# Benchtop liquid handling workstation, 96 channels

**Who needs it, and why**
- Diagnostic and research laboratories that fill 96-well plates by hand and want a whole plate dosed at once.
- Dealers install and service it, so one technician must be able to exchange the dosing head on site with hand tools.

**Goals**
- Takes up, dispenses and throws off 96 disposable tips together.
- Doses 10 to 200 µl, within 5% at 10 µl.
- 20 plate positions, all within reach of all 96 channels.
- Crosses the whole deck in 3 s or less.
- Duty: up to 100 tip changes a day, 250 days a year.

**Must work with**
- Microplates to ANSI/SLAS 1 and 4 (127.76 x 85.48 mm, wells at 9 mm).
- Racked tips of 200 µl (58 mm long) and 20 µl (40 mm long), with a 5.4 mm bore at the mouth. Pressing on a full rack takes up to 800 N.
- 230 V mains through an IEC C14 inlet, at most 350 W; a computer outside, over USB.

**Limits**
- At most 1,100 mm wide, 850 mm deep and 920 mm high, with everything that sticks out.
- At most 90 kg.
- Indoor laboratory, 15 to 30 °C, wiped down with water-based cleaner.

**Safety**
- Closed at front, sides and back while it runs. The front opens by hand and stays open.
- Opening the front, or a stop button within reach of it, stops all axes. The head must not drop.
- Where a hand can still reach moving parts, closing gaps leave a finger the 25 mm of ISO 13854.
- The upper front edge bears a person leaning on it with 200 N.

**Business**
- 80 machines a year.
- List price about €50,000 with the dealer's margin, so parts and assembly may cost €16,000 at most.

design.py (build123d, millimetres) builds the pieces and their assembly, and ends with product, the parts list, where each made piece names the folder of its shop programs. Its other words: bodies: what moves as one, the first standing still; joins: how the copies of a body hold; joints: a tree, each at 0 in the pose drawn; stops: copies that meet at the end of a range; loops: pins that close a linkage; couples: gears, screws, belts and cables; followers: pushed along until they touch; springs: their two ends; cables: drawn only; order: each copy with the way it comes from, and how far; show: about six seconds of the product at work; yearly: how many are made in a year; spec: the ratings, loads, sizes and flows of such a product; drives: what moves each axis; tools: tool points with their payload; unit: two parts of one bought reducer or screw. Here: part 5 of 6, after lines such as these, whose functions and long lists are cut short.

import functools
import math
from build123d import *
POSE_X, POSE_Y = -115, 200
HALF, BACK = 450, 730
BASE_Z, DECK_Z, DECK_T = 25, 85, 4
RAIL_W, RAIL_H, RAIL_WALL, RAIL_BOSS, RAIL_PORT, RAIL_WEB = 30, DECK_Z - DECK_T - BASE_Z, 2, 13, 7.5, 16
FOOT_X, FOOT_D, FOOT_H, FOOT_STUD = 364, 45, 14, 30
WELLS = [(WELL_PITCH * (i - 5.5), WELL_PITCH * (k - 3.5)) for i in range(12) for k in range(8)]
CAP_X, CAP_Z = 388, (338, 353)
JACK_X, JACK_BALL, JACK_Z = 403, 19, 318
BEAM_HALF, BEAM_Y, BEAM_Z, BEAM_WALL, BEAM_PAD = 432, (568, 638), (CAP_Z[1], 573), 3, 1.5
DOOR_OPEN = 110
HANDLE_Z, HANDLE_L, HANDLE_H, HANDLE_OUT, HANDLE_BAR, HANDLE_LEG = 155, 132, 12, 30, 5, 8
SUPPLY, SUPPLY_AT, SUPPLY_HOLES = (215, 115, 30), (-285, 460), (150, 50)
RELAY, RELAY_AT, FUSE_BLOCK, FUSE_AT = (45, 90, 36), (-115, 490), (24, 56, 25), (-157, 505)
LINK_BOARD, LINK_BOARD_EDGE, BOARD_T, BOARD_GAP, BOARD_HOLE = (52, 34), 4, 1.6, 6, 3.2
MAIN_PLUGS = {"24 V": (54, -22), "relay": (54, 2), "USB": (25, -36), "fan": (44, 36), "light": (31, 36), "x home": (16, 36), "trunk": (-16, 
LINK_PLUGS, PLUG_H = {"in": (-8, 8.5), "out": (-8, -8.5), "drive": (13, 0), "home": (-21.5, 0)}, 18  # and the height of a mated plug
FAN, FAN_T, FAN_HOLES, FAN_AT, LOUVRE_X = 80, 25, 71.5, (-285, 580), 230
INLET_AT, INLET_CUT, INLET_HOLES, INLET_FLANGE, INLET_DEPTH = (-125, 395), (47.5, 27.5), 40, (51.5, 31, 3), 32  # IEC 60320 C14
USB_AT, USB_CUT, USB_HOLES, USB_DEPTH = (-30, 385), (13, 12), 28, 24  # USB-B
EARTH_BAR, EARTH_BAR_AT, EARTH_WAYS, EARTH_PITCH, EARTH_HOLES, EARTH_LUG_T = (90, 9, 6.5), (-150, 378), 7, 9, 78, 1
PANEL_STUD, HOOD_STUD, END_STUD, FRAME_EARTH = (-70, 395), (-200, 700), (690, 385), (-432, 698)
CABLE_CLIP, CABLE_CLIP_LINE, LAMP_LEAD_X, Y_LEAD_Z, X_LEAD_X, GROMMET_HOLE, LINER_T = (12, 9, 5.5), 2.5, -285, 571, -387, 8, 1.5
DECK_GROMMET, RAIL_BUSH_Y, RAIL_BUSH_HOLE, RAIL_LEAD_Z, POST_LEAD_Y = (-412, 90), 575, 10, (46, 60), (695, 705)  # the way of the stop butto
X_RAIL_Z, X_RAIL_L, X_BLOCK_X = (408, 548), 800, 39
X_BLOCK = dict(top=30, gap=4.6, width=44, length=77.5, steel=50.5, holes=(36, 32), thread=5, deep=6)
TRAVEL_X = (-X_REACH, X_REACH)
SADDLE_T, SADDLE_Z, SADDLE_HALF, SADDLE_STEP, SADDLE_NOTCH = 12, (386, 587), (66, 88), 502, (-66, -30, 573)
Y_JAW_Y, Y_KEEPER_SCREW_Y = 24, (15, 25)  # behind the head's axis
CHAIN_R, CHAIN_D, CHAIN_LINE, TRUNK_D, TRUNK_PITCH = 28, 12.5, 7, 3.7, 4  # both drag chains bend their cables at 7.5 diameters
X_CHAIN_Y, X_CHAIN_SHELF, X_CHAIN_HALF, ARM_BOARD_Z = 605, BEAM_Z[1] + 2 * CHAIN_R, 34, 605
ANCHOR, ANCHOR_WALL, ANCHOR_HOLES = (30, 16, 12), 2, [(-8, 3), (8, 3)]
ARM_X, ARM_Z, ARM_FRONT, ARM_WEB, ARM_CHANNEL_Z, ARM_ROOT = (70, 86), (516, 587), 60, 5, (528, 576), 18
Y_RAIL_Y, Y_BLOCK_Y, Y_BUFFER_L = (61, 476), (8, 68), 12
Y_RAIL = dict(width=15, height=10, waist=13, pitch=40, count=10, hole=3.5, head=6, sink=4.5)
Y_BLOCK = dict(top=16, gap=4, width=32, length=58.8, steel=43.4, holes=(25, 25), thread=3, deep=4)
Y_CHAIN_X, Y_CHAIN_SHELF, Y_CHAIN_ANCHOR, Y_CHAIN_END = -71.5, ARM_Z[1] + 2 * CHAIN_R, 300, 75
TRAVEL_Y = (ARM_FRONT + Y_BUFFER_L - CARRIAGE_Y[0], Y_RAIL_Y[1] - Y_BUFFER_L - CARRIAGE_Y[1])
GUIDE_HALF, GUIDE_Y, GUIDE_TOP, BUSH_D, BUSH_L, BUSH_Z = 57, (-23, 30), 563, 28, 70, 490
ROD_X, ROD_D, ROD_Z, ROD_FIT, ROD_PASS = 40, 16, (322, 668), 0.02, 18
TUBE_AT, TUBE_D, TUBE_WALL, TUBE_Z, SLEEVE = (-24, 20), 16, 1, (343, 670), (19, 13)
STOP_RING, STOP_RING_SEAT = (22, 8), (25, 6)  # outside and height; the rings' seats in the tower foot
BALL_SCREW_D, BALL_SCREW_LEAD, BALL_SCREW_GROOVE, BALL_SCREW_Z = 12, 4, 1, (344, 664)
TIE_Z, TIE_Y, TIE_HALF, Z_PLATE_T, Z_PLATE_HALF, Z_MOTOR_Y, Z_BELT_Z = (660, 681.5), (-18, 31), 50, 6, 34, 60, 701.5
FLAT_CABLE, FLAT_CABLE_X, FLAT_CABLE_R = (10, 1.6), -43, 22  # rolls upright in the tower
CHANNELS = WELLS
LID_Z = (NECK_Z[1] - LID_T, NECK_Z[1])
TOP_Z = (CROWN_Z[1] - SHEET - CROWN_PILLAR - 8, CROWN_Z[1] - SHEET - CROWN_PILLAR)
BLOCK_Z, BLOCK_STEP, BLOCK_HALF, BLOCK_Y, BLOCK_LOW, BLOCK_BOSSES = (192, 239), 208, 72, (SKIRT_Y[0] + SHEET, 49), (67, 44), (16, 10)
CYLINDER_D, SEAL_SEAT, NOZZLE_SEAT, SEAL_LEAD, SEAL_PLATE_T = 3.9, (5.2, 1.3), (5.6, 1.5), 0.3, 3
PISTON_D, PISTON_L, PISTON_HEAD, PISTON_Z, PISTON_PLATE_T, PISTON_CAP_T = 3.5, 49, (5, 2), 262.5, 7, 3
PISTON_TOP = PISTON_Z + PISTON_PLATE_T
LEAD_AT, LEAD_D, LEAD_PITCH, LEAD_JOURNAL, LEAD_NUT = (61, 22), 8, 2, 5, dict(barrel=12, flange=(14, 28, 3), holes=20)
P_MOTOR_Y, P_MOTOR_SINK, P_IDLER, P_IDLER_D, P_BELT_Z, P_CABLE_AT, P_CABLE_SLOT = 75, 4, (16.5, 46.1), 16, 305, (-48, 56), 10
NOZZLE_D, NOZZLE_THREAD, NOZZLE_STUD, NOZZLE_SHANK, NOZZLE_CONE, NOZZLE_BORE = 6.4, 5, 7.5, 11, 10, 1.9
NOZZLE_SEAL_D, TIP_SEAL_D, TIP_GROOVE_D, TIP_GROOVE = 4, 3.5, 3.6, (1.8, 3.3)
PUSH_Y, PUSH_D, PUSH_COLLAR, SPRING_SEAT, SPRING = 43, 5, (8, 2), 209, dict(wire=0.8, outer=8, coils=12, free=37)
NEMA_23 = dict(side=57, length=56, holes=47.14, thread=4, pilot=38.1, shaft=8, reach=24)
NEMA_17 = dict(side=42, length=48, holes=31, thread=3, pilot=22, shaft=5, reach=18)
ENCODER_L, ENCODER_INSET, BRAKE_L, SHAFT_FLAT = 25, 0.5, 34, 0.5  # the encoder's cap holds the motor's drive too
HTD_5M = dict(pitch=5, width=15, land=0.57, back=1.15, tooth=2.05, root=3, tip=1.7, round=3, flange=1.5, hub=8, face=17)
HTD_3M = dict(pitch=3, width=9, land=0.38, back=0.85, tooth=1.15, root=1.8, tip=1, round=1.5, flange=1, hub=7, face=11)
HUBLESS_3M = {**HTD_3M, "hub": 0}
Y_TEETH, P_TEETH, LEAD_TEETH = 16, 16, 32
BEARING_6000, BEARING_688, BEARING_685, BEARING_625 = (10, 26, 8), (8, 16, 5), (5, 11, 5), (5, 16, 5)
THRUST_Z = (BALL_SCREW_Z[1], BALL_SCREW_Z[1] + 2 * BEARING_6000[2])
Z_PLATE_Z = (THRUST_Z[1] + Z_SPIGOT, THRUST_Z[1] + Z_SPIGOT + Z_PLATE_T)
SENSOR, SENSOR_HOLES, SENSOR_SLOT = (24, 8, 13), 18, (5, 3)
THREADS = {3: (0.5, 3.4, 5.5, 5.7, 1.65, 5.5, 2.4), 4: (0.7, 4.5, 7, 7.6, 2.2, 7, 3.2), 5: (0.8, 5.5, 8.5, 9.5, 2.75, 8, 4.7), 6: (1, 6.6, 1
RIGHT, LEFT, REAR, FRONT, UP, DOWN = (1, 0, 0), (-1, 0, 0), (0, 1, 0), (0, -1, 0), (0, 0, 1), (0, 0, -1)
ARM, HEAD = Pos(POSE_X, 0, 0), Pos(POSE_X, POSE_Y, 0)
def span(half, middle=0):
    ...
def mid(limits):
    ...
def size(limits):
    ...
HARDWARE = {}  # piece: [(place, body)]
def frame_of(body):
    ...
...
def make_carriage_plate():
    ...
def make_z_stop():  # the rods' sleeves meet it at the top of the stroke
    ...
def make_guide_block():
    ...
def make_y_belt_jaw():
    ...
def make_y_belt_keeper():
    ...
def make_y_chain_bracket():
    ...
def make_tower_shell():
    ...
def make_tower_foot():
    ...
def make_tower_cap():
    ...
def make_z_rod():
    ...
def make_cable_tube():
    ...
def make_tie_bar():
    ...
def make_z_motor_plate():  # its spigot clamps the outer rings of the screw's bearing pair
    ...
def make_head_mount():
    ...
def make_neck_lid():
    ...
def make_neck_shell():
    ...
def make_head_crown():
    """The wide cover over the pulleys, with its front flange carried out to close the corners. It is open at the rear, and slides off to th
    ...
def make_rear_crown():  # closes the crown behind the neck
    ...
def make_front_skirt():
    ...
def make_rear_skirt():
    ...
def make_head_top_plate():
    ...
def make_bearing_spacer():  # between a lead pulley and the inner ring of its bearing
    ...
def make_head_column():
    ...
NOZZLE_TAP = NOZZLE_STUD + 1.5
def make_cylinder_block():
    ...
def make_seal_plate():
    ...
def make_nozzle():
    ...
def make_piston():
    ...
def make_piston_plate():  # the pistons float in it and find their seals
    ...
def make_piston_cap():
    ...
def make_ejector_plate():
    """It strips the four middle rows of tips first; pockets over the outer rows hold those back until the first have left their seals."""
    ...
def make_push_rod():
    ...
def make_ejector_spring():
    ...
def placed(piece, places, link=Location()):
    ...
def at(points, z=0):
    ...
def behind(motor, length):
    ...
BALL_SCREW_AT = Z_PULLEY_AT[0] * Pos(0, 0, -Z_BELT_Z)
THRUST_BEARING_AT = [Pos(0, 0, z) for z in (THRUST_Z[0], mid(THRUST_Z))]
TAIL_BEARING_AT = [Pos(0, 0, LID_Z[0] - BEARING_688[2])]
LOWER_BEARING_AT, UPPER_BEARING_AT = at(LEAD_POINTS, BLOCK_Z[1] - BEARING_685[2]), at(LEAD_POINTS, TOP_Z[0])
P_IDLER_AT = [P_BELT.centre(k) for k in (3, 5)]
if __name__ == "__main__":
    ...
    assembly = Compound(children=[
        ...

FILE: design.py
        *placed(make_encoder(NEMA_23), [behind(motor, NEMA_23["length"]) for motor in (X_MOTOR_AT, ARM * Y_MOTOR_AT)]),  # Axis motor encoder
        X_BELT.plane.location * make_belt(X_BELT),  # X belt-1
        X_REDUCTION.plane.location * make_belt(X_REDUCTION),  # Reduction belt-1
        make_idler_plate(),  # Idler plate-1
        X_BELT.pulley(1) * make_idler(*X_IDLER[:2]),  # X idler-1
        X_BELT.centre(1) * make_idler_stud(*X_IDLER),  # X idler stud-1
        ARM * make_saddle(),  # Saddle-1
        ARM * X_JAW_AT * make_x_belt_jaw(),  # X belt jaw-1
        ARM * X_KEEPER_AT * make_x_belt_keeper(),  # X belt keeper-1
        ARM * make_x_chain_bracket(),  # X chain bracket-1
        ARM * make_left_arm_beam(),  # Left arm beam-1
        ARM * make_right_arm_beam(),  # Right arm beam-1
        ARM * make_end_truss(),  # End truss-1
        *placed(make_y_stop(), Y_STOP_AT, ARM),  # Y stop
        *placed(make_rail(Y_RAIL, size(Y_RAIL_Y)), Y_RAIL_AT, ARM),  # Y rail
        *placed(make_rail_block(Y_RAIL, Y_BLOCK), Y_BLOCK_AT, HEAD),  # Y rail block
        ARM * make_y_motor_mount(),  # Y motor mount-1
        ARM * Y_BELT.plane.location * make_belt(Y_BELT),  # Y belt-1
        ARM * Y_BELT.pulley(1) * FLIP * make_idler(*Y_IDLER[:2]),  # Y idler-1
        ARM * Y_BELT.centre(1) * FLIP * make_idler_stud(*Y_IDLER),  # Y idler stud-1
        ARM * make_left_arm_cover(),  # Left arm cover-1
        ARM * make_right_arm_cover(),  # Right arm cover-1
        ARM * make_arm_visor(),  # Arm visor-1
        ARM * make_arm_apron(),  # Arm apron-1
        HEAD * make_carriage_plate(),  # Carriage plate-1
        HEAD * make_z_stop(),  # Z stop-1
        HEAD * make_guide_block(),  # Guide block-1
        *placed(make_ball_bush(), at(ROD_POINTS, BUSH_Z), HEAD),  # Ball bush
        HEAD * Y_JAW_AT * make_y_belt_jaw(),  # Y belt jaw-1
        HEAD * Y_KEEPER_AT * make_y_belt_keeper(),  # Y belt keeper-1
        HEAD * make_y_chain_bracket(),  # Y chain bracket-1
        HEAD * make_tower_foot(),  # Tower foot-1
        *placed(make_tower_shell(), TOWER_AT, HEAD),  # Tower shell
        HEAD * make_tower_cap(),  # Tower cap-1
        HEAD * Pos(0, 0, GUIDE_TOP) * make_ball_nut(),  # Ball nut-1
        HEAD * BALL_SCREW_AT * make_ball_screw(),  # Ball screw-1
        HEAD * Pos(0, 0, THRUST_Z[1]) * make_lock_nut(),  # Lock nut-1
        *placed(make_bearing_ring(BEARING_6000, False), THRUST_BEARING_AT, HEAD),  # Thrust bearing inner
        *placed(make_bearing_ring(BEARING_6000, True), THRUST_BEARING_AT, HEAD),  # Thrust bearing outer
        *placed(make_bearing_ring(BEARING_688, False), TAIL_BEARING_AT, HEAD),  # Tail bearing inner
        *placed(make_bearing_ring(BEARING_688, True), TAIL_BEARING_AT, HEAD),  # Tail bearing outer
        *placed(make_z_rod(), at(ROD_POINTS), HEAD),  # Z rod
        *placed(make_stop_sleeve(*SLEEVE), at(ROD_POINTS, LID_Z[1]), HEAD),  # Stop sleeve
        *placed(make_stop_sleeve(*STOP_RING), at(ROD_POINTS, TIE_Z[0] - STOP_RING[1]), HEAD),  # Stop ring
        HEAD * Pos(*TUBE_AT, 0) * make_cable_tube(),  # Cable tube-1
        HEAD * make_tie_bar(),  # Tie bar-1
        HEAD * make_z_motor_plate(),  # Z motor plate-1
        HEAD * Pos(*TUBE_AT, Z_PLATE_Z[1]) * make_cable_bush(TUBE_D - 2 * TUBE_WALL, Z_PLATE_T),  # Cable bush-1
        HEAD * Z_MOTOR_AT * make_motor(NEMA_23),  # Z motor-1
        HEAD * Z_PULLEY_AT[1] * Z_MOTOR_DROP * make_rotor(NEMA_23),  # Z motor rotor-1
        HEAD * behind(Z_MOTOR_AT, NEMA_23["length"]) * make_brake(),  # Z motor brake-1
        HEAD * behind(Z_MOTOR_AT, NEMA_23["length"] + BRAKE_L) * make_encoder(NEMA_23),  # Z motor encoder-1
        HEAD * Z_BELT.plane.location * make_belt(Z_BELT),  # Z belt-1
        HEAD * make_head_mount(),  # Head mount-1
        HEAD * make_neck_lid(),  # Neck lid-1
        *placed(make_neck_shell(), NECK_AT, HEAD),  # Neck shell
        HEAD * make_head_crown(),  # Head crown-1
        HEAD * make_rear_crown(),  # Rear crown-1
        HEAD * make_front_skirt(),  # Front skirt-1
        HEAD * make_rear_skirt(),  # Rear skirt-1
        HEAD * make_head_top_plate(),  # Head top plate-1
        *placed(make_head_column(), at(COLUMN_POINTS), HEAD),  # Head column
        HEAD * make_cylinder_block(),  # Cylinder block-1
        *placed(make_o_ring(PISTON_D), at(CHANNELS, BLOCK_Z[1] - SEAL_SEAT[1] / 2), HEAD),  # Piston seal
        HEAD * make_seal_plate(),  # Seal plate-1
        *placed(make_o_ring(NOZZLE_SEAL_D), at(CHANNELS, BLOCK_Z[0] + (NOZZLE_SEAT[1] + SEAL_LEAD) / 2), HEAD),  # Nozzle seal
        *placed(make_o_ring(TIP_SEAL_D), at(CHANNELS, BLOCK_Z[0] - NOZZLE_SHANK - mid(TIP_GROOVE)), HEAD),  # Tip seal
        *placed(make_nozzle(), at(CHANNELS, BLOCK_Z[0]), HEAD),  # Nozzle
        *placed(make_tip(), at(CHANNELS, BLOCK_Z[0] - NOZZLE_SHANK), HEAD),  # Tip
        HEAD * make_piston_plate(),  # Piston plate-1
        *placed(make_piston(), at(CHANNELS, PISTON_TOP), HEAD),  # Piston
        HEAD * make_piston_cap(),  # Piston cap-1
        *placed(make_lead_nut(), at(LEAD_POINTS, PISTON_TOP), HEAD),  # Lead nut
        *placed(make_lead_screw(), [behind(pulley, P_BELT_Z) for pulley in LEAD_PULLEY_AT], HEAD),  # Lead screw
        *placed(make_bearing_ring(BEARING_685, False), LOWER_BEARING_AT, HEAD),  # Lower lead bearing inner
        *placed(make_bearing_ring(BEARING_685, True), LOWER_BEARING_AT, HEAD),  # Lower lead bearing outer
        *placed(make_bearing_ring(BEARING_625, False), UPPER_BEARING_AT, HEAD),  # Upper lead bearing inner
        *placed(make_bearing_ring(BEARING_625, True), UPPER_BEARING_AT, HEAD),  # Upper lead bearing outer
        *placed(make_bearing_spacer(), at(LEAD_POINTS, TOP_Z[0] + BEARING_625[2]), HEAD),  # Bearing spacer
        *placed(make_pulley(HUBLESS_3M, LEAD_TEETH, LEAD_JOURNAL), LEAD_PULLEY_AT, HEAD),  # Lead pulley
        HEAD * P_MOTOR_AT * make_motor(NEMA_17),  # Piston motor-1
        HEAD * P_MOTOR_PULLEY_AT * P_MOTOR_DROP * make_rotor(NEMA_17),  # Piston motor rotor-1
        HEAD * behind(P_MOTOR_AT, NEMA_17["length"]) * make_encoder(NEMA_17),  # Piston motor encoder-1
        HEAD * P_MOTOR_PULLEY_AT * make_pulley(HUBLESS_3M, P_TEETH, NEMA_17["shaft"]),  # Piston motor pulley-1
        *placed(make_idler(*P_IDLER_STUD[:2]), P_IDLER_AT, HEAD),  # Head idler
        *placed(make_idler_stud(*P_IDLER_STUD), P_IDLER_AT, HEAD),  # Head idler stud
        HEAD * P_BELT.plane.location * make_belt(P_BELT),  # Piston belt-1
        HEAD * make_ejector_plate(),  # Ejector plate-1
        *placed(make_push_rod(), at(PUSH_POINTS), HEAD),  # Push rod
        *placed(make_ejector_spring(), at(PUSH_POINTS, SPRING_SEAT), HEAD),  # Ejector spring
        *hardware("Buffer M4x12"),  # Buffer M4x12
        *hardware("Buffer M6x15"),  # Buffer M6x15
        *hardware("Button screw M3x5"),  # Button screw M3x5
        *hardware("Button screw M3x6"),  # Button screw M3x6
        *hardware("Button screw M3x8"),  # Button screw M3x8
        *hardware("Button screw M3x12"),  # Button screw M3x12
        *hardware("Button screw M4x5"),  # Button screw M4x5
        *hardware("Button screw M4x8"),  # Button screw M4x8
        *hardware("Button screw M4x10"),  # Button screw M4x10
        *hardware("Button screw M4x12"),  # Button screw M4x12
        *hardware("Button screw M4x14"),  # Button screw M4x14
        *hardware("Button screw M4x16"),  # Button screw M4x16
        *hardware("Button screw M4x35"),  # Button screw M4x35
        *hardware("Button screw M5x12"),  # Button screw M5x12
        *hardware("Button screw M6x45"),  # Button screw M6x45
        *hardware("Button screw M8x45"),  # Button screw M8x45
        *hardware("Cap screw M3x8"),  # Cap screw M3x8
        *hardware("Cap screw M3x12"),  # Cap screw M3x12
        *hardware("Cap screw M3x25"),  # Cap screw M3x25
        *hardware("Cap screw M4x10"),  # Cap screw M4x10
        *hardware("Cap screw M4x12"),  # Cap screw M4x12
        *hardware("Cap screw M4x14"),  # Cap screw M4x14
        *hardware("Cap screw M4x16"),  # Cap screw M4x16
        *hardware("Cap screw M4x20"),  # Cap screw M4x20
        *hardware("Cap screw M4x25"),  # Cap screw M4x25
        *hardware("Cap screw M4x30"),  # Cap screw M4x30
        *hardware("Cap screw M4x35"),  # Cap screw M4x35
        *hardware("Cap screw M4x65"),  # Cap screw M4x65
        *hardware("Cap screw M5x12"),  # Cap screw M5x12
        *hardware("Cap screw M5x16"),  # Cap screw M5x16
        *hardware("Cap screw M5x20"),  # Cap screw M5x20
        *hardware("Cap screw M5x35"),  # Cap screw M5x35
        *hardware("Cap screw M5x50"),  # Cap screw M5x50
        *hardware("Cap screw M5x60"),  # Cap screw M5x60
        *hardware("Cap screw M6x20"),  # Cap screw M6x20
        *hardware("Cap screw M6x25"),  # Cap screw M6x25
        *hardware("Cap screw M6x30"),  # Cap screw M6x30
        *hardware("Cap screw M8x25"),  # Cap screw M8x25
        *hardware("Cap screw M8x80"),  # Cap screw M8x80
        *hardware("Clinch nut M3"),  # Clinch nut M3
        *hardware("Clinch nut M4"),  # Clinch nut M4
        *hardware("Clinch stud M4x10"),  # Clinch stud M4x10
        *hardware("Countersunk screw M3x8"),  # Countersunk screw M3x8
        *hardware("Countersunk screw M3x10"),  # Countersunk screw M3x10
        *hardware("Countersunk screw M3x12"),  # Countersunk screw M3x12
        *hardware("Countersunk screw M3x30"),  # Countersunk screw M3x30
        *hardware("Countersunk screw M4x12"),  # Countersunk screw M4x12
        *hardware("Countersunk screw M4x16"),  # Countersunk screw M4x16
        *hardware("Countersunk screw M4x20"),  # Countersunk screw M4x20
        *hardware("Countersunk screw M5x30"),  # Countersunk screw M5x30
        *hardware("Dowel 4x10"),  # Dowel 4x10
        *hardware("Dowel 4x16"),  # Dowel 4x16
        *hardware("Dowel 5x10"),  # Dowel 5x10
        *hardware("Dowel 5x16"),  # Dowel 5x16
        *hardware("Dowel 6x14"),  # Dowel 6x14
        *hardware("Dowel 6x20"),  # Dowel 6x20
        *hardware("Nut M8"),  # Nut M8
        *hardware("Nyloc nut M3"),  # Nyloc nut M3
        *hardware("Nyloc nut M4"),  # Nyloc nut M4
        *hardware("Nyloc nut M5"),  # Nyloc nut M5
        *hardware("Nyloc nut M8"),  # Nyloc nut M8
        *hardware("Pillar M3x6"),  # Pillar M3x6
        *hardware("Pillar M3x10"),  # Pillar M3x10
        *hardware("Pillar M3x15"),  # Pillar M3x15
        *hardware("Pillar M4x35"),  # Pillar M4x35
        *hardware("Pillar M4x45"),  # Pillar M4x45
        *hardware("Set screw M3x3"),  # Set screw M3x3
        *hardware("Set screw M3x4"),  # Set screw M3x4
        *hardware("Set screw M4x6"),  # Set screw M4x6
        *hardware("Slot nut M4"),  # Slot nut M4
    ])


# ---------------------------------------------------------------- the product

PLATE, PROFILE, COVER, STEEL = "aluminium 6061-T6", "aluminium 6063-T6", "aluminium 5052-H32", "stainless steel 303"
GREY, DARK, SILVER, SMOKED, MILKY = "#7d8289 paint", "#33353d paint", "aluminium", "dark smoked clear", "#e4dee2 plastic"


def made(material, finish, *pieces):
    return {piece: {"folder": piece.lower().replace(" ", "_"), "material": material, "finish": finish} for piece in pieces}


def bought(name, material, finish, grams=None, threads=None, **more):
    return {"bought": name, "material": material, "finish": finish, **({"grams": grams} if grams else {}), **({"threads": threads} if threads else {}), **more}


def tapped(d, points, z):
    """Tapped holes along z through points of a piece."""
    return [{"male": False, "d": d, "pitch": THREADS[d][0], "from": [*p, z[0]], "to": [*p, z[1]]} for p in points]

def motor_unit(piece, name, motor, grams):
    return {piece: bought(name, "mild steel S235", "black paint", grams[0], tapped(motor["thread"], motor_holes(motor), (0, -1.75 * motor["thread"]))),
            f"{piece} rotor": bought(name, "mild steel S235", "steel", grams[1]), f"{piece} encoder": bought(name, "PA6-GF30", "black plastic", grams[2])}


def rail_unit(axis, name, carriage, grams):
    return {f"{axis} rail": bought(name, "bearing steel 100Cr6", "steel", grams[0]),
            f"{axis} rail block": bought(name, "bearing steel 100Cr6", "steel", grams[1], tapped(carriage["thread"], block_holes(carriage), (carriage["top"], carriage["top"] - carriage["deep"])))}


def idler_unit(piece, name, idler):
    _, stud, seat, length = idler
    return {piece: bought(name, PLATE, "aluminium"), f"{piece} stud": bought(name, "steel C45", "zinc steel", threads=[thread(True, stud, (-seat, -seat - length))])}


def belt_entry(belt, name):
    return bought(f"timing belt {name}, {belt.teeth} teeth, {belt.form['width']} mm wide", "TPU", "black rubber")


def bearing_unit(piece, entry):
    return {f"{piece} inner": entry, f"{piece} outer": entry}


def named(piece, *numbers):
    return [f"{piece}-{k}" for k in numbers]


def every(piece, count):
    return named(piece, *range(1, count + 1))


def one(*pieces):
    return [f"{piece}-1" for piece in pieces]


def rings(piece, *numbers):
    return named(f"{piece} inner", *numbers) + named(f"{piece} outer", *numbers)


def carried(body):
    """The standard parts that ride on a body."""
    return [f"{piece}-{k + 1}" for piece, stock in HARDWARE.items() for k, (_, on) in enumerate(stock) if on == body]


def point(link, *p):
    return [round(v, 3) for v in (link * Pos(*p)).position]


def joint(name, kind, on, moves, place, axis, limits=None, **more):
    return {"name": name, "type": kind, "on": on, "moves": moves, "at": point(place, 0, 0, 0), "axis": list(axis), **({"range": list(limits)} if limits else {}), **more}


def wheel(body, on, place, axis):
    return joint(body, "hinge", on, body, place, axis)


def belted(follows, drive, follower, driver, belt, **more):
    return {"follows": follows, "drive": drive, "between": [follower, driver], "belt": belt, **more}


def put(copies, way=UP, travel=60):
    return {"put": copies, "from": list(way), "travel": travel}


def group(name, steps, way=UP, travel=60, path=None):
    """What is built aside, and then put in as one."""
    return [{"group": name, "steps": steps}, {"put": [f"@{name}"], "path": path} if path else put([f"@{name}"], way, travel)]


def first(copies):
    return {"put": copies}


def wound(belt):  # the belts are endless, and go over their pulleys with the tensioner slack
    return {"put": one(belt), "in_place": "wound"}


def by_way(copies, ways, travel):
    return [put([copy for copy, own in zip(copies, ways) if own == way], way, travel) for way in dict.fromkeys(ways)]


def nuts(*patterns):
    return [step for p in patterns for step in by_way(p.nuts, [tuple(0 - v for v in way) for way in p.ways], 8)]


def screws(*patterns):
    """Each pattern's screws from their own side, and their loose nuts from the other."""
    return [step for p in patterns for step in by_way(p.copies, p.ways, p.reach + p.sink + 2) + (nuts(p) if p.nut == "Nyloc nut" else [])]


def under_caps(pattern):
    """Screws that go up through the post caps, brought in from each side."""
    half = len(pattern.copies) // 2
    return [{"put": copies, "path": [[0, 0, -60], [way * 60, 0, 0]]} for copies, way in ((pattern.copies[:half], -1), (pattern.copies[half:], 1))]


def earthed(k):
    """The earth stud of a cover, its lug and its nut."""
    way = against(COVER_LUG_AT[k] * FLIP)
    return [put([EARTH_STUDS[k]], against(COVER_LUG_AT[k]), 12), put([f"Earth lug-{k + 1}"], way, 12), put([EARTH_NUTS[k]], way, 12)]


def pulley_step(pulley, set_screw_of, way):
    return [put([pulley], way, 30), put(*set_screw_of, 10)]


def pressed(pattern, *pieces):
    """Joins the clinch nuts or dowels of a pattern to their piece, or in equal shares to several."""
    parts = pattern.nuts if pattern.nut else pattern.copies
    return [[part, pieces[k * len(pieces) // len(parts)], "press"] for k, part in enumerate(parts)]


N = len(CHANNELS)
TIP_FORCE = 800  # newtons, to press on a full rack of tips
SIDES = ("left", "right")
X_RANGE, Y_RANGE = [x - POSE_X for x in TRAVEL_X], [y - POSE_Y for y in TRAVEL_Y]
HINGE = "butt hinge 32 x 40, black zinc alloy"
GAS_SPRING = f"gas spring with eyes 6/15, stroke 70, length {stay_length(DOOR_OPEN):.0f}, 60 N"
BALL_SCREW = f"ball screw {BALL_SCREW_D} x {BALL_SCREW_LEAD}, machined ends, with flange nut"
LEAD_SCREW = f"lead screw Tr{LEAD_D} x {LEAD_PITCH}, machined ends, with flange nut"
DRIVE = "built-in CANopen drive with 1000-line encoder, 24 V, separate logic supply"
Z_MOTOR = f"closed-loop stepper motor NEMA 23, 1.2 N m, 3 A, {DRIVE}, spring brake 5 W"
STOP_BUTTON = "emergency stop button 22 mm, 40 mm head, twist release, 2 NC"

PIECES = {
    **made(PROFILE, SILVER, "Cross rail", "Side rail", "Left side rail", "Fascia", "Post", "Beam", "Pane clip", "Cable tube"),
    **made(PROFILE, GREY, "Side band", "Left side band", "Front band"),
    **made("PVC", "black plastic", "Slot cover"),
    **made(COVER, SILVER, "Fascia cap", "Stand base", "Idler plate", "X chain bracket", "Y chain bracket", "Light channel", "Cover clamp"),
    **made(PLATE, "dark grey anodised aluminium", "Deck"),
    **made(PLATE, SILVER, "Stand top", "Single carrier", "Double carrier", "Left post cap", "Right post cap", "Left end plate", "Right end plate", "Guide strip", "Left upright", "Right upright", "Door fork", "Pane fork", "X stop", "Drive block", "X motor plate",
           "Saddle", "X belt jaw", "X belt keeper", "Left arm beam", "Right arm beam", "End truss", "Y stop", "Y motor mount", "Carriage plate", "Z stop", "Guide block", "Y belt jaw", "Y belt keeper", "Tower foot", "Tie bar", "Z motor plate",
           "Head mount", "Neck lid", "Head top plate", "Head column", "Seal plate", "Piston plate", "Piston cap", "Ejector plate"),
    **made(PLATE, GREY, "Corner plug", "Left corner plug", "Brace", "Tower cap"),
    **made(COVER, GREY, "Hood", "Roof", "Roof side", "Left end cover", "Right end cover", "Left arm cover", "Right arm cover", "Arm visor", "Arm apron", "Tower shell", "Neck shell", "Head crown", "Rear crown"),
    **made(COVER, DARK, "Beam cover", "Back panel"),
    **made(COVER, "#d4d6da paint", "Front skirt", "Rear skirt"),
    **made("galvanised steel DX51D", "zinc steel", "Tray"),
    **made("stainless steel 304", "stainless steel", "Home flag", "Piston", "Ejector spring"),
    **made(STEEL, "stainless steel", "Stand post", "Jackshaft", "Push rod", "Bearing spacer"),
    **made("hardened shaft steel", "chrome", "Z rod"),
    **made("acrylic", SMOKED, "Door", "Side pane", "Roof pane"),
    **made("acrylic", "#7dfa78 plastic", "Diffuser"),
    **made("FR4", "green plastic", "Controller board", "Junction board"),
    "Nozzle": {"folder": "nozzle", "material": STEEL, "finish": "stainless steel", "threads": [thread(True, NOZZLE_THREAD, (NOZZLE_SEAT[1], NOZZLE_STUD))]},
    "Cylinder block": {"folder": "cylinder_block", "material": PLATE, "finish": SILVER, "threads": tapped(NOZZLE_THREAD, WELLS, (BLOCK_Z[0] + NOZZLE_SEAT[1], BLOCK_Z[0] + NOZZLE_TAP))},
    "Foot": bought(f"levelling foot {FOOT_D}, stud M8 x {FOOT_STUD}", "PA6", "black rubber", 40, [thread(True, 8, (FOOT_H + FOOT_STUD, FOOT_H))]),
    "Levelling screw": bought(f"ball-head thumb screw M6, ball {JACK_BALL}", STEEL, "chrome", threads=[thread(True, 6, (CAP_Z[1] - JACK_Z, JACK_BALL / 2 + 1))]),
    "Tip rack": bought("rack for 96 pipette tips", "PP", "#1f3fb4 plastic", prop=True),
    "Clear tip refill": bought("refill of 96 pipette tips, 200 microlitres", "PP", MILKY, prop=True),
    "Black tip refill": bought("refill of 96 conductive pipette tips, 20 microlitres", "PP", "black plastic", prop=True),
    "Microplate": bought("96-well microplate, ANSI/SLAS", "PP", MILKY, prop=True),
    "Reservoir": bought("one-well reagent reservoir, ANSI/SLAS", "PP", MILKY, prop=True),
    "Tip": bought("pipette tip, 200 microlitres", "PP", MILKY),
    "Hinge fixed leaf": bought(HINGE, "zinc", "black paint"), "Hinge door leaf": bought(HINGE, "zinc", "black paint"),
    "Handle": bought(f"bow handle {HANDLE_L} long, tapped M4", PROFILE, "white paint", threads=threads_of(HANDLE_SCREWS, at=[HANDLE_AT], deep=9)),
    "Gas spring tube": bought(GAS_SPRING, "mild steel S235", "black paint"), "Gas spring rod": bought(GAS_SPRING, "steel C45", "chrome"),
    "Door sensor": bought("coded magnetic safety switch 24 V, two reed contacts, on at 5 mm, off by 8 mm", "ABS", "black plastic"),
    "Door magnet": bought("coded magnet for a safety switch, self-adhesive", "ABS", "black plastic"),
    "LED strip": bought("LED strip 24 V 5 W, green, self-adhesive", "FR4", "white plastic"),
    "Power supply": bought("enclosed power supply 230 V to 24 V 14.6 A 350 W, with terminal cover", COVER, "aluminium", 760, threads_of(SUPPLY_SCREWS, at=[SUPPLY_PLACE], deep=5)),
    "Safety relay": bought("safety relay 24 V, two channels, 4 NO 6 A", "PA6", "yellow plastic", 160),
    "Fuse block": bought("two-way blade fuse block 32 V, with two 5 A fuses", "PA6", "black plastic", 35),
    "Earth bar": bought(f"earth terminal bar, {EARTH_WAYS} ways, 4 mm2", "brass", "brass"),
    "Cable clip": bought("self-adhesive cable clip 3 mm", "PA6", "black plastic"),
    "Beam grommet": bought(f"push-in cable grommet for a hole of {GROMMET_HOLE} mm", "rubber CR", "black rubber"),
    "Deck grommet": bought(f"push-in cable grommet for a hole of {GROMMET_HOLE} mm, {DECK_T} long", "rubber CR", "black rubber"),
    "Rail bush": bought(f"push-in sleeve grommet for a hole of {RAIL_BUSH_HOLE} mm, {RAIL_WEB} long", "rubber CR", "black rubber"),
    "Flat cable clamp": bought(f"clamp for flat cable {FLAT_CABLE[0]} x {FLAT_CABLE[1]}, for one M3 screw", "PA6", "black plastic"),
    "Notch grommet": bought(f"self-adhesive grommet strip {SADDLE_T} x {LINER_T}", "rubber CR", "black rubber"),
    "Fan": bought(f"fan {FAN} x {FAN_T}, 24 V 2 W", "PBT-GF30", "black plastic", 70),
    "Mains inlet": bought("IEC appliance inlet with switch and fuse, C14, 10 A, screwed; 230 V, fuse T4A, insulated tabs", "PA6", "black plastic", 25),
    "USB socket": bought("USB-B panel socket with lead", "PVC", "black plastic", threads=threads_of(USB_SCREWS, at=[USB_PLACE], deep=6)),
    "Stop button body": bought(STOP_BUTTON, "PA6", "black plastic", 14, [thread(True, ESTOP_D, (-13, -0.5), 1.5)]),
    "Stop button nut": bought(STOP_BUTTON, "PA6", "grey plastic", 4, [thread(False, ESTOP_D, (-ESTOP_PANEL - ESTOP_NUT_H, -ESTOP_PANEL), 1.5)]),
    "Stop button head": bought(STOP_BUTTON, "PA6", "red plastic", 14), "Stop button contacts": bought(STOP_BUTTON, "PA6", "grey plastic", 28),
    "Earth lug": bought("crimp ring terminal M4, 1.5 mm2", "copper", "nickel"),
    "Home sensor": bought("slotted optical sensor 24 V, 5 mm gap", "PC", "black plastic"),
    "Chain anchor": bought(f"end bracket of drag chain 8 x 13, radius {CHAIN_R}", "PA6", "black plastic"),
    **rail_unit("X", f"profile rail guide size 20, {X_RAIL_L} long, two sealed blocks", X_BLOCK, (1770, 300)),
    **rail_unit("Y", f"miniature profile rail guide size 15, {size(Y_RAIL_Y)} long, two sealed blocks", Y_BLOCK, (440, 92)),
    **motor_unit("Axis motor", f"closed-loop stepper motor NEMA 23, 1.2 N m, 3 A, {DRIVE}", NEMA_23, (540, 190, 110)),
    **motor_unit("Z motor", Z_MOTOR, NEMA_23, (540, 190, 110)), "Z motor brake": bought(Z_MOTOR, "mild steel S235", "black paint", 380),
    **motor_unit("Piston motor", f"closed-loop stepper motor NEMA 17, 0.55 N m, 2 A, {DRIVE}", NEMA_17, (290, 80, 60)),
    "X pulley": pulley_entry(HTD_5M, "HTD 5M", 20, 10), "Reduction pulley": pulley_entry(HTD_3M, "HTD 3M", 60, 10), "Small pulley": pulley_entry(HTD_3M, "HTD 3M", 20, 8),
    "Y motor pulley": pulley_entry(HTD_3M, "HTD 3M", Y_TEETH, 8), "Lead pulley": pulley_entry(HUBLESS_3M, "HTD 3M", LEAD_TEETH, 5), "Piston motor pulley": pulley_entry(HUBLESS_3M, "HTD 3M", P_TEETH, 5),
    **idler_unit("X idler", "idler pulley HTD 5M, 20 teeth, ball bearing, stud M8", X_IDLER),
    **idler_unit("Y idler", "idler pulley HTD 3M, 20 teeth, ball bearing, stud M5", Y_IDLER),
    **idler_unit("Head idler", f"smooth idler pulley {P_IDLER_D}, ball bearing, stud M4", P_IDLER_STUD),

    "X belt": belt_entry(X_BELT, "HTD 5M"), "Reduction belt": belt_entry(X_REDUCTION, "HTD 3M"), "Y belt": belt_entry(Y_BELT, "HTD 3M"), "Z belt": belt_entry(Z_BELT, "HTD 3M"), "Piston belt": belt_entry(P_BELT, "HTD 3M"),
    **bearing_unit("Jackshaft bearing", {"bought": "BEARING 6000"}), **bearing_unit("Tail bearing", {"bought": "BEARING 688"}),
    **bearing_unit("Lower lead bearing", {"bought": "BEARING 685"}), **bearing_unit("Upper lead bearing", {"bought": "BEARING 625"}),
    **bearing_unit("Thrust bearing", bought("angular-contact ball bearing 7000, 10 x 26 x 8", "bearing steel 100Cr6", "steel")),
    "Ball bush": bought(f"long linear ball bush {ROD_D} x {BUSH_D} x {BUSH_L}, with wipers", "bearing steel 100Cr6", "steel", 145),
    "Ball screw": bought(BALL_SCREW, "bearing steel 100Cr6", "steel", threads=[thread(True, 10, (Z_JOURNAL[1], THRUST_Z[1] - 1), 1)]), "Ball nut": bought(BALL_SCREW, "bearing steel 100Cr6", "steel"),
    "Lock nut": bought("self-locking bearing nut M10 x 1", "steel C45", "blackened steel", threads=[thread(False, 10, (0, 7), 1)]),
    "Lead screw": bought(LEAD_SCREW, "stainless steel 304", "stainless steel"), "Lead nut": bought(LEAD_SCREW, "acetal (POM)", "black plastic"),
    **{piece: bought(f"rubber stop sleeve {ROD_D} x {outside} x {long}", "rubber NBR", "black rubber") for piece, (outside, long) in (("Stop sleeve", SLEEVE), ("Stop ring", STOP_RING))},
    "Cable bush": bought("push-in cable grommet for a 14 mm hole", "rubber CR", "black rubber"),
    **{piece: {"bought": f"ORING {d}x1", "material": "rubber FKM"} for piece, d in (("Piston seal", PISTON_D), ("Nozzle seal", NOZZLE_SEAL_D), ("Tip seal", TIP_SEAL_D))},
    **{piece: hardware_entry(piece) for piece in HARDWARE},
}

LINKS = {
    "frame": one("Deck"),
    "door": [*one("Door", "Handle", "Door magnet"), *every("Hinge door leaf", 3), *every("Door fork", 2)],
    **{f"{side} spring {part}": [f"Gas spring {part}-{k + 1}"] for k, side in enumerate(SIDES) for part in ("tube", "rod")},
    "stop button": one("Stop button head"),
    "jackshaft": [*one("Jackshaft", "X pulley", "Reduction pulley"), *every("Jackshaft bearing inner", 2)],
    "x rotor": one("Axis motor rotor", "Small pulley"),
    "x idler": one("X idler"),
    "arm": [*one("Saddle", "X belt jaw", "X belt keeper", "X chain bracket", "Left arm beam", "Right arm beam", "End truss", "Y motor mount", "Y belt", "Y idler stud", "Left arm cover", "Right arm cover", "Arm visor", "Arm apron",
                 "Junction board", "Home flag", "Notch grommet"), *every("Cable clip", len(ARM_CLIP_AT)), *every("X rail block", 4), *every("Y rail", 2), *every("Y stop", 2), *named("Chain anchor", 2, 3), "Home sensor-2", "Axis motor-2", "Axis motor encoder-2"],
    "y rotor": ["Axis motor rotor-2", "Y motor pulley-1"],
    "y idler": one("Y idler"),
    "carriage": [*one("Carriage plate", "Z stop", "Flat cable clamp", "Guide block", "Y belt jaw", "Y belt keeper", "Y chain bracket", "Tower foot", "Tower cap", "Ball nut"), *every("Y rail block", 4), *every("Ball bush", 2), *every("Tower shell", 2),
                 "Junction board-2", "Home flag-2", "Home sensor-3", "Chain anchor-4"],
    "lift": [*one("Cylinder block", "Seal plate", "Head top plate", "Head mount", "Neck lid", "Head crown", "Rear crown", "Front skirt", "Rear skirt", "Cable tube", "Tie bar", "Z motor plate", "Cable bush", "Z motor", "Z motor brake", "Z motor encoder", "Z belt",
                  "Piston motor", "Piston motor encoder", "Piston belt", "Tail bearing outer"), *every("Z rod", 2), *every("Stop sleeve", 2), *every("Stop ring", 2), *every("Neck shell", 2), *every("Head column", 4), *every("Thrust bearing outer", 2),
             *every("Lower lead bearing outer", 4), *every("Upper lead bearing outer", 4), *every("Head idler stud", 2), *every("Ejector spring", 2), "Junction board-3", "Home flag-3", "Home sensor-4", "Flat cable clamp-2",
             *(copy for piece in ("Piston seal", "Nozzle seal", "Tip seal", "Nozzle", "Tip") for copy in every(piece, N))],
    "ball screw": [*one("Ball screw", "Lock nut", "Tail bearing inner"), *every("Thrust bearing inner", 2), "Small pulley-3"],
    "z rotor": ["Z motor rotor-1", "Small pulley-2"],
    "pistons": [*one("Piston plate", "Piston cap"), *every("Piston", N), *every("Lead nut", 4), "Home flag-4"],
    **{f"lead screw {k}": [f"Lead screw-{k}", f"Lead pulley-{k}", f"Lower lead bearing inner-{k}", f"Upper lead bearing inner-{k}", f"Bearing spacer-{k}"] for k in range(1, 5)},
    "p rotor": one("Piston motor rotor", "Piston motor pulley"),
    **{f"head idler {k}": [f"Head idler-{k}"] for k in (1, 2)},
    "ejector": ["Ejector plate-1", *every("Push rod", 2)],
}

CLIP_HOSTS = [host for host, places in (("Left arm beam-1", ARM_CLIP_AT), ("Hood-1", HOOD_CLIP_AT), ("Left side rail-1", sum(RAIL_CLIP_AT, [])), ("Post-2", sum(POST_LEAD_CLIP_AT, []))) for _ in places]


def clips_on(piece):
    return [f"Cable clip-{k}" for k, host in enumerate(CLIP_HOSTS, 1) if host == piece]


BASE_STEPS = [
    first(every("Cross rail", 3)), put(one("Side rail"), RIGHT),
    *group("left rail", [first(one("Left side rail")), put(one("Stop button body", "Stop button head"), LEFT), put(one("Stop button nut"), RIGHT, 20), put(one("Stop button contacts"), RIGHT),
                         put(one("Rail bush"), LEFT), put(clips_on("Left side rail-1"), RIGHT)], LEFT), *screws(CROSS_SCREWS),
    *(step for k, nut in enumerate(FOOT_NUTS, 1) for step in group(f"foot {k}", [first([f"Foot-{k}"]), put([nut], UP, 30)], DOWN, 30)),
    put(one("Deck")), *screws(DECK_CROSS_SCREWS, DECK_SIDE_SCREWS),
    *group("fascia", [first(one("Fascia")), put(one("Slot cover"), LEFT, 2 * HALF), put(["Fascia cap-1"], LEFT), put(["Fascia cap-2"], RIGHT), *screws(FASCIA_SCREWS)], FRONT), *screws(DECK_FRONT_SCREWS, CARRIER_DOWELS),
    put(["Single carrier-1", *every("Double carrier", 2)]), *screws(CARRIER_SCREWS), put(one("Deck grommet")),
    put(every("Post", 4)), *screws(POST_SCREWS), put(CLIP_POST_SCREWS.nuts + BACK_POST_SCREWS.nuts, UP, CAP_Z[0] - DECK_Z), put(clips_on("Post-2"), LEFT),
    put(one("Left post cap", "Right post cap")), *screws(CAP_SCREWS, UPRIGHT_DOWELS, BEAM_DOWELS), put(["Earth lug-5"]), *screws(FRAME_EARTH_SCREW), put(every("Levelling screw", 4), DOWN, 20),
    put(one("Beam")), *under_caps(BEAM_SCREWS),
    put(every("X rail", 2), FRONT, 25), *screws(X_RAIL_SCREWS), put(one("Guide strip"), FRONT, 20), *screws(GUIDE_STRIP_SCREWS),
    put(one("Left upright", "Right upright"), UP, 30), *screws(UPRIGHT_SCREWS),
    put(one("Left side band", "Side band"), FRONT), *screws(SIDE_BAND_SCREWS), put(["Brace-1"], LEFT), put(["Brace-2"], RIGHT), *screws(BRACE_PAD_SCREWS, BRACE_FOOT_SCREWS),
    put(one("Left end plate"), LEFT), put(one("Right end plate"), RIGHT), *under_caps(END_PLATE_FOOT_SCREWS), *screws(END_PLATE_SCREWS),
    put(one("Home sensor", "Beam grommet"), FRONT), *screws(X_SENSOR_SCREWS), put(["Chain anchor-1"]), *screws(X_ANCHOR_SCREWS[0]),
]
X_DRIVE_STEPS = [
    *group("x drive", [
        first(one("Drive block")),
        *group("jackshaft", [first(one("Jackshaft")), put(rings("Jackshaft bearing", 1), REAR), put(rings("Jackshaft bearing", 2), FRONT)], REAR, 100),
        *group("x motor", [first(one("X motor plate")), put(one("Axis motor", "Axis motor rotor", "Axis motor encoder"), FRONT), *screws(X_MOTOR_SCREWS)], REAR), *screws(DRIVE_PLATE_SCREWS),
        *pulley_step("X pulley-1", X_SETS[0], FRONT), *pulley_step("Reduction pulley-1", X_SETS[1], REAR), *pulley_step("Small pulley-1", X_SETS[2], REAR), wound("Reduction belt")], RIGHT, 80), *screws(DRIVE_SCREWS),
    *group("x idler", [first(one("Idler plate")), put(one("X idler", "X idler stud"), FRONT), put(X_IDLER_NUT, REAR, 15)], LEFT, 80), *screws(IDLER_PLATE_SCREWS),
    wound("X belt"), *group("x belt jaw", [first(one("X belt jaw")), put(["Home flag-1"]), *screws(X_FLAG_SCREWS)], path=[[0, 0, 4], [0, -60, 0]]), put(one("X belt keeper"), DOWN, 20), *screws(X_CLAMP_SCREWS),
    put(named("X rail block", 2, 4), LEFT, HALF), put(named("X rail block", 1, 3), LEFT, HALF),
    *({"put": [f"X stop-{k}"], "path": [[0, -5, 0], [way * 8, 0, 0], [0, -80, 0]]} for k, way in ((1, 1), (2, -1))), *screws(X_STOP_SCREWS),
]
ARM_STEPS = [
    *group("arm", [
        first(one("Saddle")), *screws(ARM_DOWELS, X_BUFFERS), put(one("Left arm beam", "Right arm beam"), FRONT), *screws(ARM_SCREWS), put(every("Y rail", 2), DOWN), *screws(Y_RAIL_SCREWS),
        put(["Home sensor-2"], RIGHT), *screws(Y_SENSOR_SCREWS),
        put(clips_on("Left arm beam-1"), RIGHT), put(one("Notch grommet")),
        *group("x chain bracket", [first(one("X chain bracket")), *nuts(X_ANCHOR_SCREWS[1], ARM_PILLARS), put(["Chain anchor-2"]), *screws(X_ANCHOR_SCREWS[1], ARM_PILLARS), put(["Junction board-1"], REAR), *screws(ARM_BOARD_SCREWS)], REAR),
        *screws(X_CHAIN_SCREWS), put(["Chain anchor-3"]), *screws(Y_ANCHOR_SCREWS[0])], FRONT, 150),
    *screws(SADDLE_SCREWS, X_JAW_SCREWS),
    {"put": one("Beam cover"), "path": [[0, -15, 0], [2 * HALF, 0, 0]]}, *screws(BEAM_COVER_SCREWS), put(every("Cover clamp", 2), FRONT), *screws(COVER_CLAMP_SCREWS),
    put(every("Y stop", 2), DOWN), *screws(Y_STOP_SCREWS),
    put(named("Y rail block", 2, 4), FRONT, POSE_Y + 100), put(named("Y rail block", 1, 3), FRONT, POSE_Y + 100),
]
HEAD_STEPS = [
    first(one("Cylinder block")),
    *group("nozzles", [first(every("Nozzle", N)), put(every("Nozzle seal", N), UP, 10), put(every("Tip seal", N), DOWN, 10)], DOWN, 10),
    put(every("Piston seal", N) + every("Ejector spring", 2)), put(every("Push rod", 2), UP, 70), put(one("Seal plate")), *screws(SEAL_SCREWS),
    put(one("Ejector plate"), DOWN), *screws(EJECTOR_SCREWS), put(rings("Lower lead bearing", 1, 2, 3, 4)),
    *group("pistons", [
        first(one("Piston plate")), put(every("Piston", N)), put(one("Piston cap")), *screws(PISTON_CAP_SCREWS),
        *(put([f"Lead nut-{k}", f"Lead screw-{k}"]) for k in range(1, 5)), *screws(LEAD_NUT_SCREWS), put(["Home flag-4"], REAR), *screws(P_FLAG_SCREWS)]),
    put(every("Head column", 4)),
    *group("top plate", [
        first(one("Head top plate")), put(rings("Upper lead bearing", 1, 2, 3, 4), DOWN), *screws(MOUNT_DOWELS), put(one("Piston motor", "Piston motor rotor", "Piston motor encoder"), DOWN), *screws(P_MOTOR_SCREWS),
        put(["Home sensor-4"], DOWN), *screws(P_SENSOR_SCREWS, HEAD_PILLARS), put(["Junction board-3"], DOWN), *screws(HEAD_BOARD_SCREWS),
        *(put([f"Head idler-{k}", f"Head idler stud-{k}"]) for k in (1, 2))], UP, 100), *screws(COLUMN_SCREWS),
    put(every("Bearing spacer", 4), UP, 30), *(step for k in range(4) for step in pulley_step(f"Lead pulley-{k + 1}", P_SETS[k], UP)), *pulley_step("Piston motor pulley-1", P_SETS[4], UP), wound("Piston belt"), *screws(CROWN_PILLARS),
    put(one("Front skirt"), FRONT, 90), put(one("Rear skirt"), REAR, 90), *screws(SKIRT_TOP_SCREWS, SKIRT_LOW_SCREWS),
    *group("rods", [first(one("Head mount")), put(every("Z rod", 2)), *screws(ROD_FOOT_SCREWS),
                    put(one("Neck lid"), UP, 340), *screws(LID_SCREWS), put(every("Stop sleeve", 2), UP, 340), put(one("Cable tube"))]), *screws(MOUNT_SCREWS),
    put(one("Head crown"), FRONT, 180), put(one("Rear crown"), REAR), put(["Neck shell-1"], FRONT), put(["Neck shell-2"], REAR), *screws(NECK_SCREWS, NECK_SIDE_SCREWS, CROWN_SCREWS),
]
LIFT_STEPS = [
    *group("carriage", [
        first(one("Carriage plate")), *screws(CARRIAGE_DOWELS, *Y_BUFFERS), put(every("Ball bush", 2)), put(one("Guide block"), UP, 70), *screws(GUIDE_SCREWS), put(one("Z stop"), DOWN), *screws(Z_STOP_SCREWS),
        put(one("Ball nut", "Ball screw"), UP, 250), *screws(BALL_NUT_SCREWS), put(rings("Tail bearing", 1), DOWN, 20),
        put(["Home flag-2"]), *screws(Y_FLAG_SCREWS, Z_PILLARS), put(["Junction board-2"]), *screws(Z_BOARD_SCREWS), put(one("Y belt keeper"), RIGHT), *screws(Y_KEEPER_SCREWS, TOWER_PILLARS),
        *group("tower foot", [first(one("Tower foot")), put(["Flat cable clamp-1"], UP, 20), *screws(FLAT_CLAMP_SCREWS[0])], UP, 115), *screws(TOWER_FOOT_SCREWS)], UP, 360), put(every("Stop ring", 2), UP, 30),
    *group("tie bar", [first(one("Tie bar")), put(rings("Thrust bearing", 1)), put(rings("Thrust bearing", 2)), put(["Home flag-3", "Flat cable clamp-2"], REAR), *screws(Z_FLAG_SCREWS, FLAT_CLAMP_SCREWS[1])]), *screws(ROD_TOP_SCREWS), put(one("Lock nut")),
    *group("z motor", [first(one("Z motor plate")), put(one("Cable bush")), put(one("Z motor", "Z motor rotor", "Z motor brake", "Z motor encoder"), DOWN), *screws(Z_MOTOR_SCREWS)], UP, 150), *screws(Z_PLATE_SCREWS),
    *pulley_step("Small pulley-3", Z_SETS[0], UP), *pulley_step("Small pulley-2", Z_SETS[1], UP), wound("Z belt"),
    put(["Tower shell-1"], FRONT, 70), put(["Tower shell-2"], REAR, 70), *screws(TOWER_SCREWS[0]),
    *group("tower cap", [first(one("Tower cap")), put(["Home sensor-3"], DOWN), *screws(Z_SENSOR_SCREWS)]), *screws(TOWER_SCREWS[1]),
    *group("y chain bracket", [first(one("Y chain bracket")), *nuts(Y_ANCHOR_SCREWS[1]), put(["Chain anchor-4"]), *screws(Y_ANCHOR_SCREWS[1])], LEFT), *screws(Y_CHAIN_SCREWS),
]
ARM_CLOSING_STEPS = [
    *screws(CARRIAGE_SCREWS), {"put": one("Y idler", "Y idler stud"), "path": [[-30, 0, 0], [0, 0, 80]]}, put(Y_IDLER_NUT, RIGHT, 10),
    *group("y motor", [first(one("Y motor mount")), put(named("Axis motor", 2) + named("Axis motor rotor", 2) + named("Axis motor encoder", 2), LEFT), *screws(Y_MOTOR_SCREWS), *pulley_step("Y motor pulley-1", Y_SET, RIGHT)],
           path=[[-20, 0, 0], [0, 0, 100]]), *screws(Y_MOUNT_SCREWS), wound("Y belt"),  # the belt is hung on the pulley as the motor goes in
    {"put": one("Y belt jaw"), "path": [[0, 0, 2], [0, -60 - Y_JAW_Y, 0], [-25, 0, 0], [0, 0, 100]]}, *screws(Y_CLAMP_SCREWS),
    put(one("End truss"), FRONT), *screws(TRUSS_SCREWS, COVER_PILLARS),
    put(one("Left arm cover"), LEFT), put(one("Right arm cover"), RIGHT), *screws(COVER_SCREWS),
    *group("visor", [first(one("Arm visor")), *nuts(VISOR_SCREWS)], FRONT), *group("apron", [first(one("Arm apron")), *nuts(APRON_SCREWS)], FRONT), *screws(VISOR_SCREWS, APRON_SCREWS),
]

HOUSING_STEPS = [
    put(one("Left corner plug", "Corner plug"), FRONT), put(one("Front band"), FRONT), *screws(BAND_SCREWS),
    *group("tray", [
        first(one("Tray")), *nuts(MODULE_SCREWS, EARTH_BAR_SCREWS, MAIN_PILLARS), put(one("Power supply", "Safety relay", "Fuse block", "Earth bar"), REAR),
        *screws(SUPPLY_SCREWS, MODULE_SCREWS, EARTH_BAR_SCREWS, MAIN_PILLARS), put(one("Controller board"), REAR), *screws(MAIN_BOARD_SCREWS)], REAR, 100), *screws(TRAY_BEAM_SCREWS, TRAY_CAP_SCREWS),
    *group("back panel", [first(one("Back panel")), *nuts(HOOD_REAR_SCREWS), *earthed(0), put(one("Fan", "USB socket"), FRONT), put(one("Mains inlet"), REAR),
                          *screws(FAN_SCREWS, INLET_SCREWS, USB_SCREWS)], REAR), *screws(BACK_CAP_SCREWS, BACK_POST_SCREWS),
    *group("hood", [
        first(one("Hood")), *nuts(ROOF_FOOT_SCREWS), *earthed(1), put(clips_on("Hood-1"), DOWN), put(one("Diffuser"), REAR),
        *group("lamp", [first(one("Light channel")), *nuts(LAMP_SCREWS, LAMP_TOP_SCREWS), put(one("LED strip"), FRONT)], REAR), *screws(LAMP_SCREWS, LAMP_TOP_SCREWS)], UP, 80), *screws(HOOD_SCREWS, HOOD_REAR_SCREWS, END_PILLARS),
    *group("left end", [first(one("Left end cover")), *earthed(2)], LEFT), *group("right end", [first(one("Right end cover")), *earthed(3)], RIGHT), *screws(END_SCREWS),
    *group("roof sides", [first(every("Roof side", 2)), *nuts(ROOF_SCREWS)]), *screws(ROOF_SIDE_SCREWS),
    *group("roof", [first(one("Roof")), put(one("Roof pane"), REAR), *screws(ROOF_LIP_SCREWS)], UP, 80), *screws(ROOF_SCREWS, ROOF_FOOT_SCREWS, ROOF_PANE_SCREWS),
    put(every("Pane clip", 4), FRONT), put(named("Pane clip", 5, 6)), *screws(CLIP_POST_SCREWS, CLIP_DECK_SCREWS),
    put(["Side pane-1"], LEFT), put(["Side pane-2"], RIGHT), *screws(CLIP_PANE_SCREWS, PANE_BRACE_SCREWS), put(one("Door sensor")), *screws(DOOR_SENSOR_SCREWS),
    *group("door", [
        first(one("Door")), put(one("Handle"), FRONT), *(put([f"Hinge fixed leaf-{k}", f"Hinge door leaf-{k}"], FRONT) for k in (1, 2, 3)), *screws(HANDLE_SCREWS, HINGE_DOOR_SCREWS),
        *(step for k in (0, 1) for step in group(f"gas spring {k + 1}", [
            first([f"Gas spring tube-{k + 1}", f"Gas spring rod-{k + 1}"]), put([f"Door fork-{k + 1}"], FRONT), put([f"Pane fork-{k + 1}"], DOWN), put([DOOR_PINS[k], PANE_PINS[k]], RIGHT, 30)], REAR)),
        *screws(DOOR_FORK_SCREWS), put(one("Door magnet"), REAR)], FRONT), *screws(HINGE_BAND_SCREWS, PANE_FORK_SCREWS),
]
LABWARE_STEPS = [
    *(step for k in (1, 2) for step in group(f"tip stand {k}", [
        first([f"Stand base-{k}"]), put(named("Stand post", *range(4 * k - 3, 4 * k + 1))), put([f"Stand top-{k}"])], UP, 20)),
    put(STAND_SCREWS.copies), put(every("Tip rack", 2)), put(one("Clear tip refill", "Black tip refill")),
    put(every("Tip", N), DOWN, 20), put([*every("Microplate", len(PLATE_AT)), "Reservoir-1"], UP, 8),
]


def cable(d, finish, **runs):
    """A cable through points (x, y, z, heading), link by link."""
    return {"d": d, "finish": finish, "through": [[body, point(frame_of(body), *p[:3]), [round(v, 3) for v in p[3]]] for body, points in runs.items() for p in points]}


def out_of(place, x, y, z=BOARD_T):
    return (*point(place, x, y, z), tuple(place.z_axis.direction))


def into(place, x, y, z=BOARD_T):
    return (*point(place, x, y, z), against(place))


def backward(p):
    return (*p[:3], tuple(-v for v in p[3]))


def bridge(d, finish, start, end, y):
    """A lead from one terminal on the tray to another, which runs straight at the depth y."""
    way = Vector(end[0] - start[0], 0, end[2] - start[2]).normalized()
    bends = [Vector(p[0], y, p[2]) + way * (s * min(y - p[1], 22)) for p, s in ((start, 1), (end, -1))]
    return cable(d, finish, frame=[start, *((*p, tuple(way)) for p in bends), backward(end)])


def supply_pin(y):
    return out_of(SUPPLY_PLACE, 8 - SUPPLY[0] / 2, y, SUPPLY[2] / 2)


def module_pin(place, case, y):
    return out_of(place, case[0] / 2 - 6, y, case[2] - 10)


def relay_pin(y):
    return module_pin(RELAY_PLACE, RELAY, y)


def fuse_pin(y):
    return module_pin(FUSE_PLACE, FUSE_BLOCK, y)


def earth_way(k, side):
    """The mouth of a way of the earth bar, on its upper (1) or lower (-1) side."""
    return (*point(EARTH_BAR_PLACE, EARTH_WAY_X[k], side * EARTH_BAR[1] / 2, EARTH_BAR[2] / 2), (0, 0, side))


def lug_end(place):
    return (*point(place, 0, 17, EARTH_LUG_T + 0.5), tuple(place.y_axis.direction))


def in_clips(places, way):
    return [(*point(place, 0, 0, CABLE_CLIP_LINE), way) for place in places[::-1]]


def plug(place, at, aside=0):
    """A lead's way out of a plug that stands on a board; aside: its place along the plug."""
    return [out_of(place, at[0] + aside, at[1], z) for z in (BOARD_T, BOARD_T + PLUG_H)]


def main_plug(name):
    return out_of(MAIN_BOARD_PLACE, *MAIN_PLUGS[name])


def from_board(place, name, aside=0):
    return plug(place, LINK_PLUGS[name], aside)


def to_board(place, name, aside=0):
    return [backward(p) for p in from_board(place, name, aside)[::-1]]


def drive_socket(place, motor, brake=0, aside=0):
    return (*point(place, motor["side"] / 2 - ENCODER_INSET, aside, -motor["length"] - brake - ENCODER_L / 2), tuple(place.x_axis.direction))


def sensor_lead(place, side):
    return (*point(place, 0, side * SENSOR[1] / 2, SENSOR_SLOT[1] / 2), tuple(place.y_axis.direction * side))


def through_anchor(place, way, aside):
    return [(*point(place, way * x, aside, CHAIN_LINE), tuple(place.x_axis.direction * way)) for x in span(ANCHOR[0] / 2)]


def rail_lead(k):
    """The way of the stop button's (0) or the door switch's (1) lead: along the left side rail, through its web, up the rear post and to the relay."""
    z, y, web = RAIL_MID + 3.4 * (k - 0.5), POST_LEAD_Y[k], RAIL_WEB_X
    return [*in_clips(RAIL_CLIP_AT[k][::-1], REAR), (web[1] + 16, RAIL_BUSH_Y - 18, z, REAR), (web[1], RAIL_BUSH_Y, z, LEFT), (web[0] - 2, RAIL_BUSH_Y, z, LEFT), (web[0] - 20, RAIL_BUSH_Y + 20, z, REAR),
            (web[0] - 18, y - 22, 90 - 6 * k, (0, 1, 1)), *in_clips(POST_LEAD_CLIP_AT[k][::-1], UP), (-HALF - 4, 712 + 5 * k, mid(CAP_Z), UP), (-HALF + 6, 712 + 5 * k, 470, UP),
            (-405, 706, 518 + 12 * k, RIGHT), (-165, 702, 518 + 12 * k, RIGHT), backward(relay_pin(14 + 11 * k))]


def x_trunk(k, finish):
    """One of three cables from the controller, through the X chain, to the arm's board."""
    s, y = TRUNK_PITCH * k, X_CHAIN_Y + TRUNK_PITCH * k
    return cable(TRUNK_D, finish, frame=[*plug(MAIN_BOARD_PLACE, MAIN_PLUGS["trunk"], -s), (14 + s, 692, 520, UP), (20 + s, 674, 572, (0, -1, 2)), (20 + s, 638, 590, FRONT),
                                         *through_anchor(X_ANCHOR_AT[0], -1, s), (X_LOOP, y, BEAM_Z[1] + CHAIN_LINE, LEFT)],
                 arm=[(X_LOOP - POSE_X, y, X_CHAIN_SHELF + CHAIN_LINE, RIGHT), *through_anchor(X_ANCHOR_AT[1], 1, s), (X_CHAIN_HALF + 2, y, X_CHAIN_SHELF + CHAIN_LINE, RIGHT),
                      (54, y - 4, 618, DOWN), (30, y - 12, 598, LEFT), *to_board(ARM_BOARD_AT, "in", -s)])


def y_trunk(k, finish):
    """One of two cables from the arm's board, through the Y chain, to the carriage's."""
    s = TRUNK_PITCH * k / 2
    x = Y_CHAIN_X - s
    return cable(TRUNK_D, finish, arm=[*from_board(ARM_BOARD_AT, "out", -s), (-30, 584 - s, 608, LEFT), (-54 - s, 548, 583, FRONT), (-54 - s, 524, 583, FRONT), (x, 490, 595, FRONT),
                                       *through_anchor(Y_ANCHOR_AT[0], -1, s), (x, Y_LOOP, ARM_Z[1] + CHAIN_LINE, FRONT)],
                 carriage=[(x, Y_LOOP - POSE_Y, Y_CHAIN_SHELF + CHAIN_LINE, REAR), *through_anchor(Y_ANCHOR_AT[1], 1, s), (-56 - s, 116, 622, (1, 0, -2)), (-38 - s, 106 + s, 566, (1, -0.5, -4)), *to_board(Z_BOARD_PLACE, "in", -s)])


POWER, SIGNAL, EARTH = "black rubber", "grey plastic", "#9ab520 plastic"
INLET_PINS = [out_of(INLET_PLACE, *p, INLET_DEPTH) for p in ((14, 5), (14, -5), (-14, 0))]
X_LOOP, Y_LOOP, Z_LOOP = -275, 190, 738

CABLES = [
    cable(2.5, "brown plastic", frame=[INLET_PINS[0], (-150, 680, 410, LEFT), backward(supply_pin(-45))]),
    cable(2.5, "blue plastic", frame=[INLET_PINS[1], (-150, 676, 402, LEFT), backward(supply_pin(-35))]),
    cable(2.5, EARTH, frame=[INLET_PINS[2], (-144, 668, 402, FRONT), backward(earth_way(3, 1))]),
    cable(2.5, EARTH, frame=[earth_way(4, 1), (-165, 662, 420, (0, 1, 1)), (-174, 678, 432, LEFT), backward(supply_pin(-25))]),
    cable(2.5, EARTH, frame=[earth_way(1, 1), (-105, 668, 400, (1, 1, 0)), (-80, 705, 425, (1, 1, 0)), backward(lug_end(COVER_LUG_AT[0]))]),
    cable(2.5, EARTH, frame=[earth_way(2, 1), (-143, 690, 432, (0, 1, 1)), (-143, 724, 480, UP), (-146, 724, 610, UP), (-160, 704, 646, LEFT), backward(lug_end(COVER_LUG_AT[1]))]),
    cable(2.5, EARTH, frame=[earth_way(6, -1), (-200, 655, 358, LEFT), (-330, 655, 358, LEFT), (-385, FRAME_EARTH[1], 358, LEFT), (-408, FRAME_EARTH[1], 355.5, LEFT), backward(lug_end(FRAME_LUG_AT))]),
    cable(2.5, EARTH, frame=[earth_way(5, -1), (-195, 666, 362, LEFT), (-410, 676, 362, LEFT), (-445, 676, 357, LEFT), (-478, 688, 348, LEFT), backward(lug_end(COVER_LUG_AT[2]))]),
    cable(2.5, EARTH, frame=[earth_way(0, -1), (-100, 660, 358, RIGHT), (420, 676, 372, RIGHT), (478, 688, 420, RIGHT), backward(lug_end(COVER_LUG_AT[3]))]),
    bridge(4, POWER, supply_pin(-10), main_plug("24 V"), 700),
    bridge(5, POWER, supply_pin(10), fuse_pin(10), 684),
    *(bridge(4, POWER, fuse_pin(y - 6), relay_pin(y - 24), 692 + y) for y in span(4)),
    *(bridge(4, POWER, relay_pin(y - 11), out_of(MAIN_BOARD_PLACE, MAIN_PLUGS["drive power"][0], MAIN_PLUGS["drive power"][1] + y), 712 + y) for y in span(2.5)),
    bridge(3, SIGNAL, relay_pin(-2), main_plug("relay"), 690),
    cable(4, POWER, frame=[out_of(USB_PLACE, 0, 0, USB_DEPTH), backward(main_plug("USB"))]),
    cable(2.5, POWER, frame=[main_plug("fan"), (-60, 690, 525, UP), (-100, 712, 575, LEFT), (FAN_AT[0] + FAN / 2, BACK - 6, FAN_AT[1], LEFT)]),
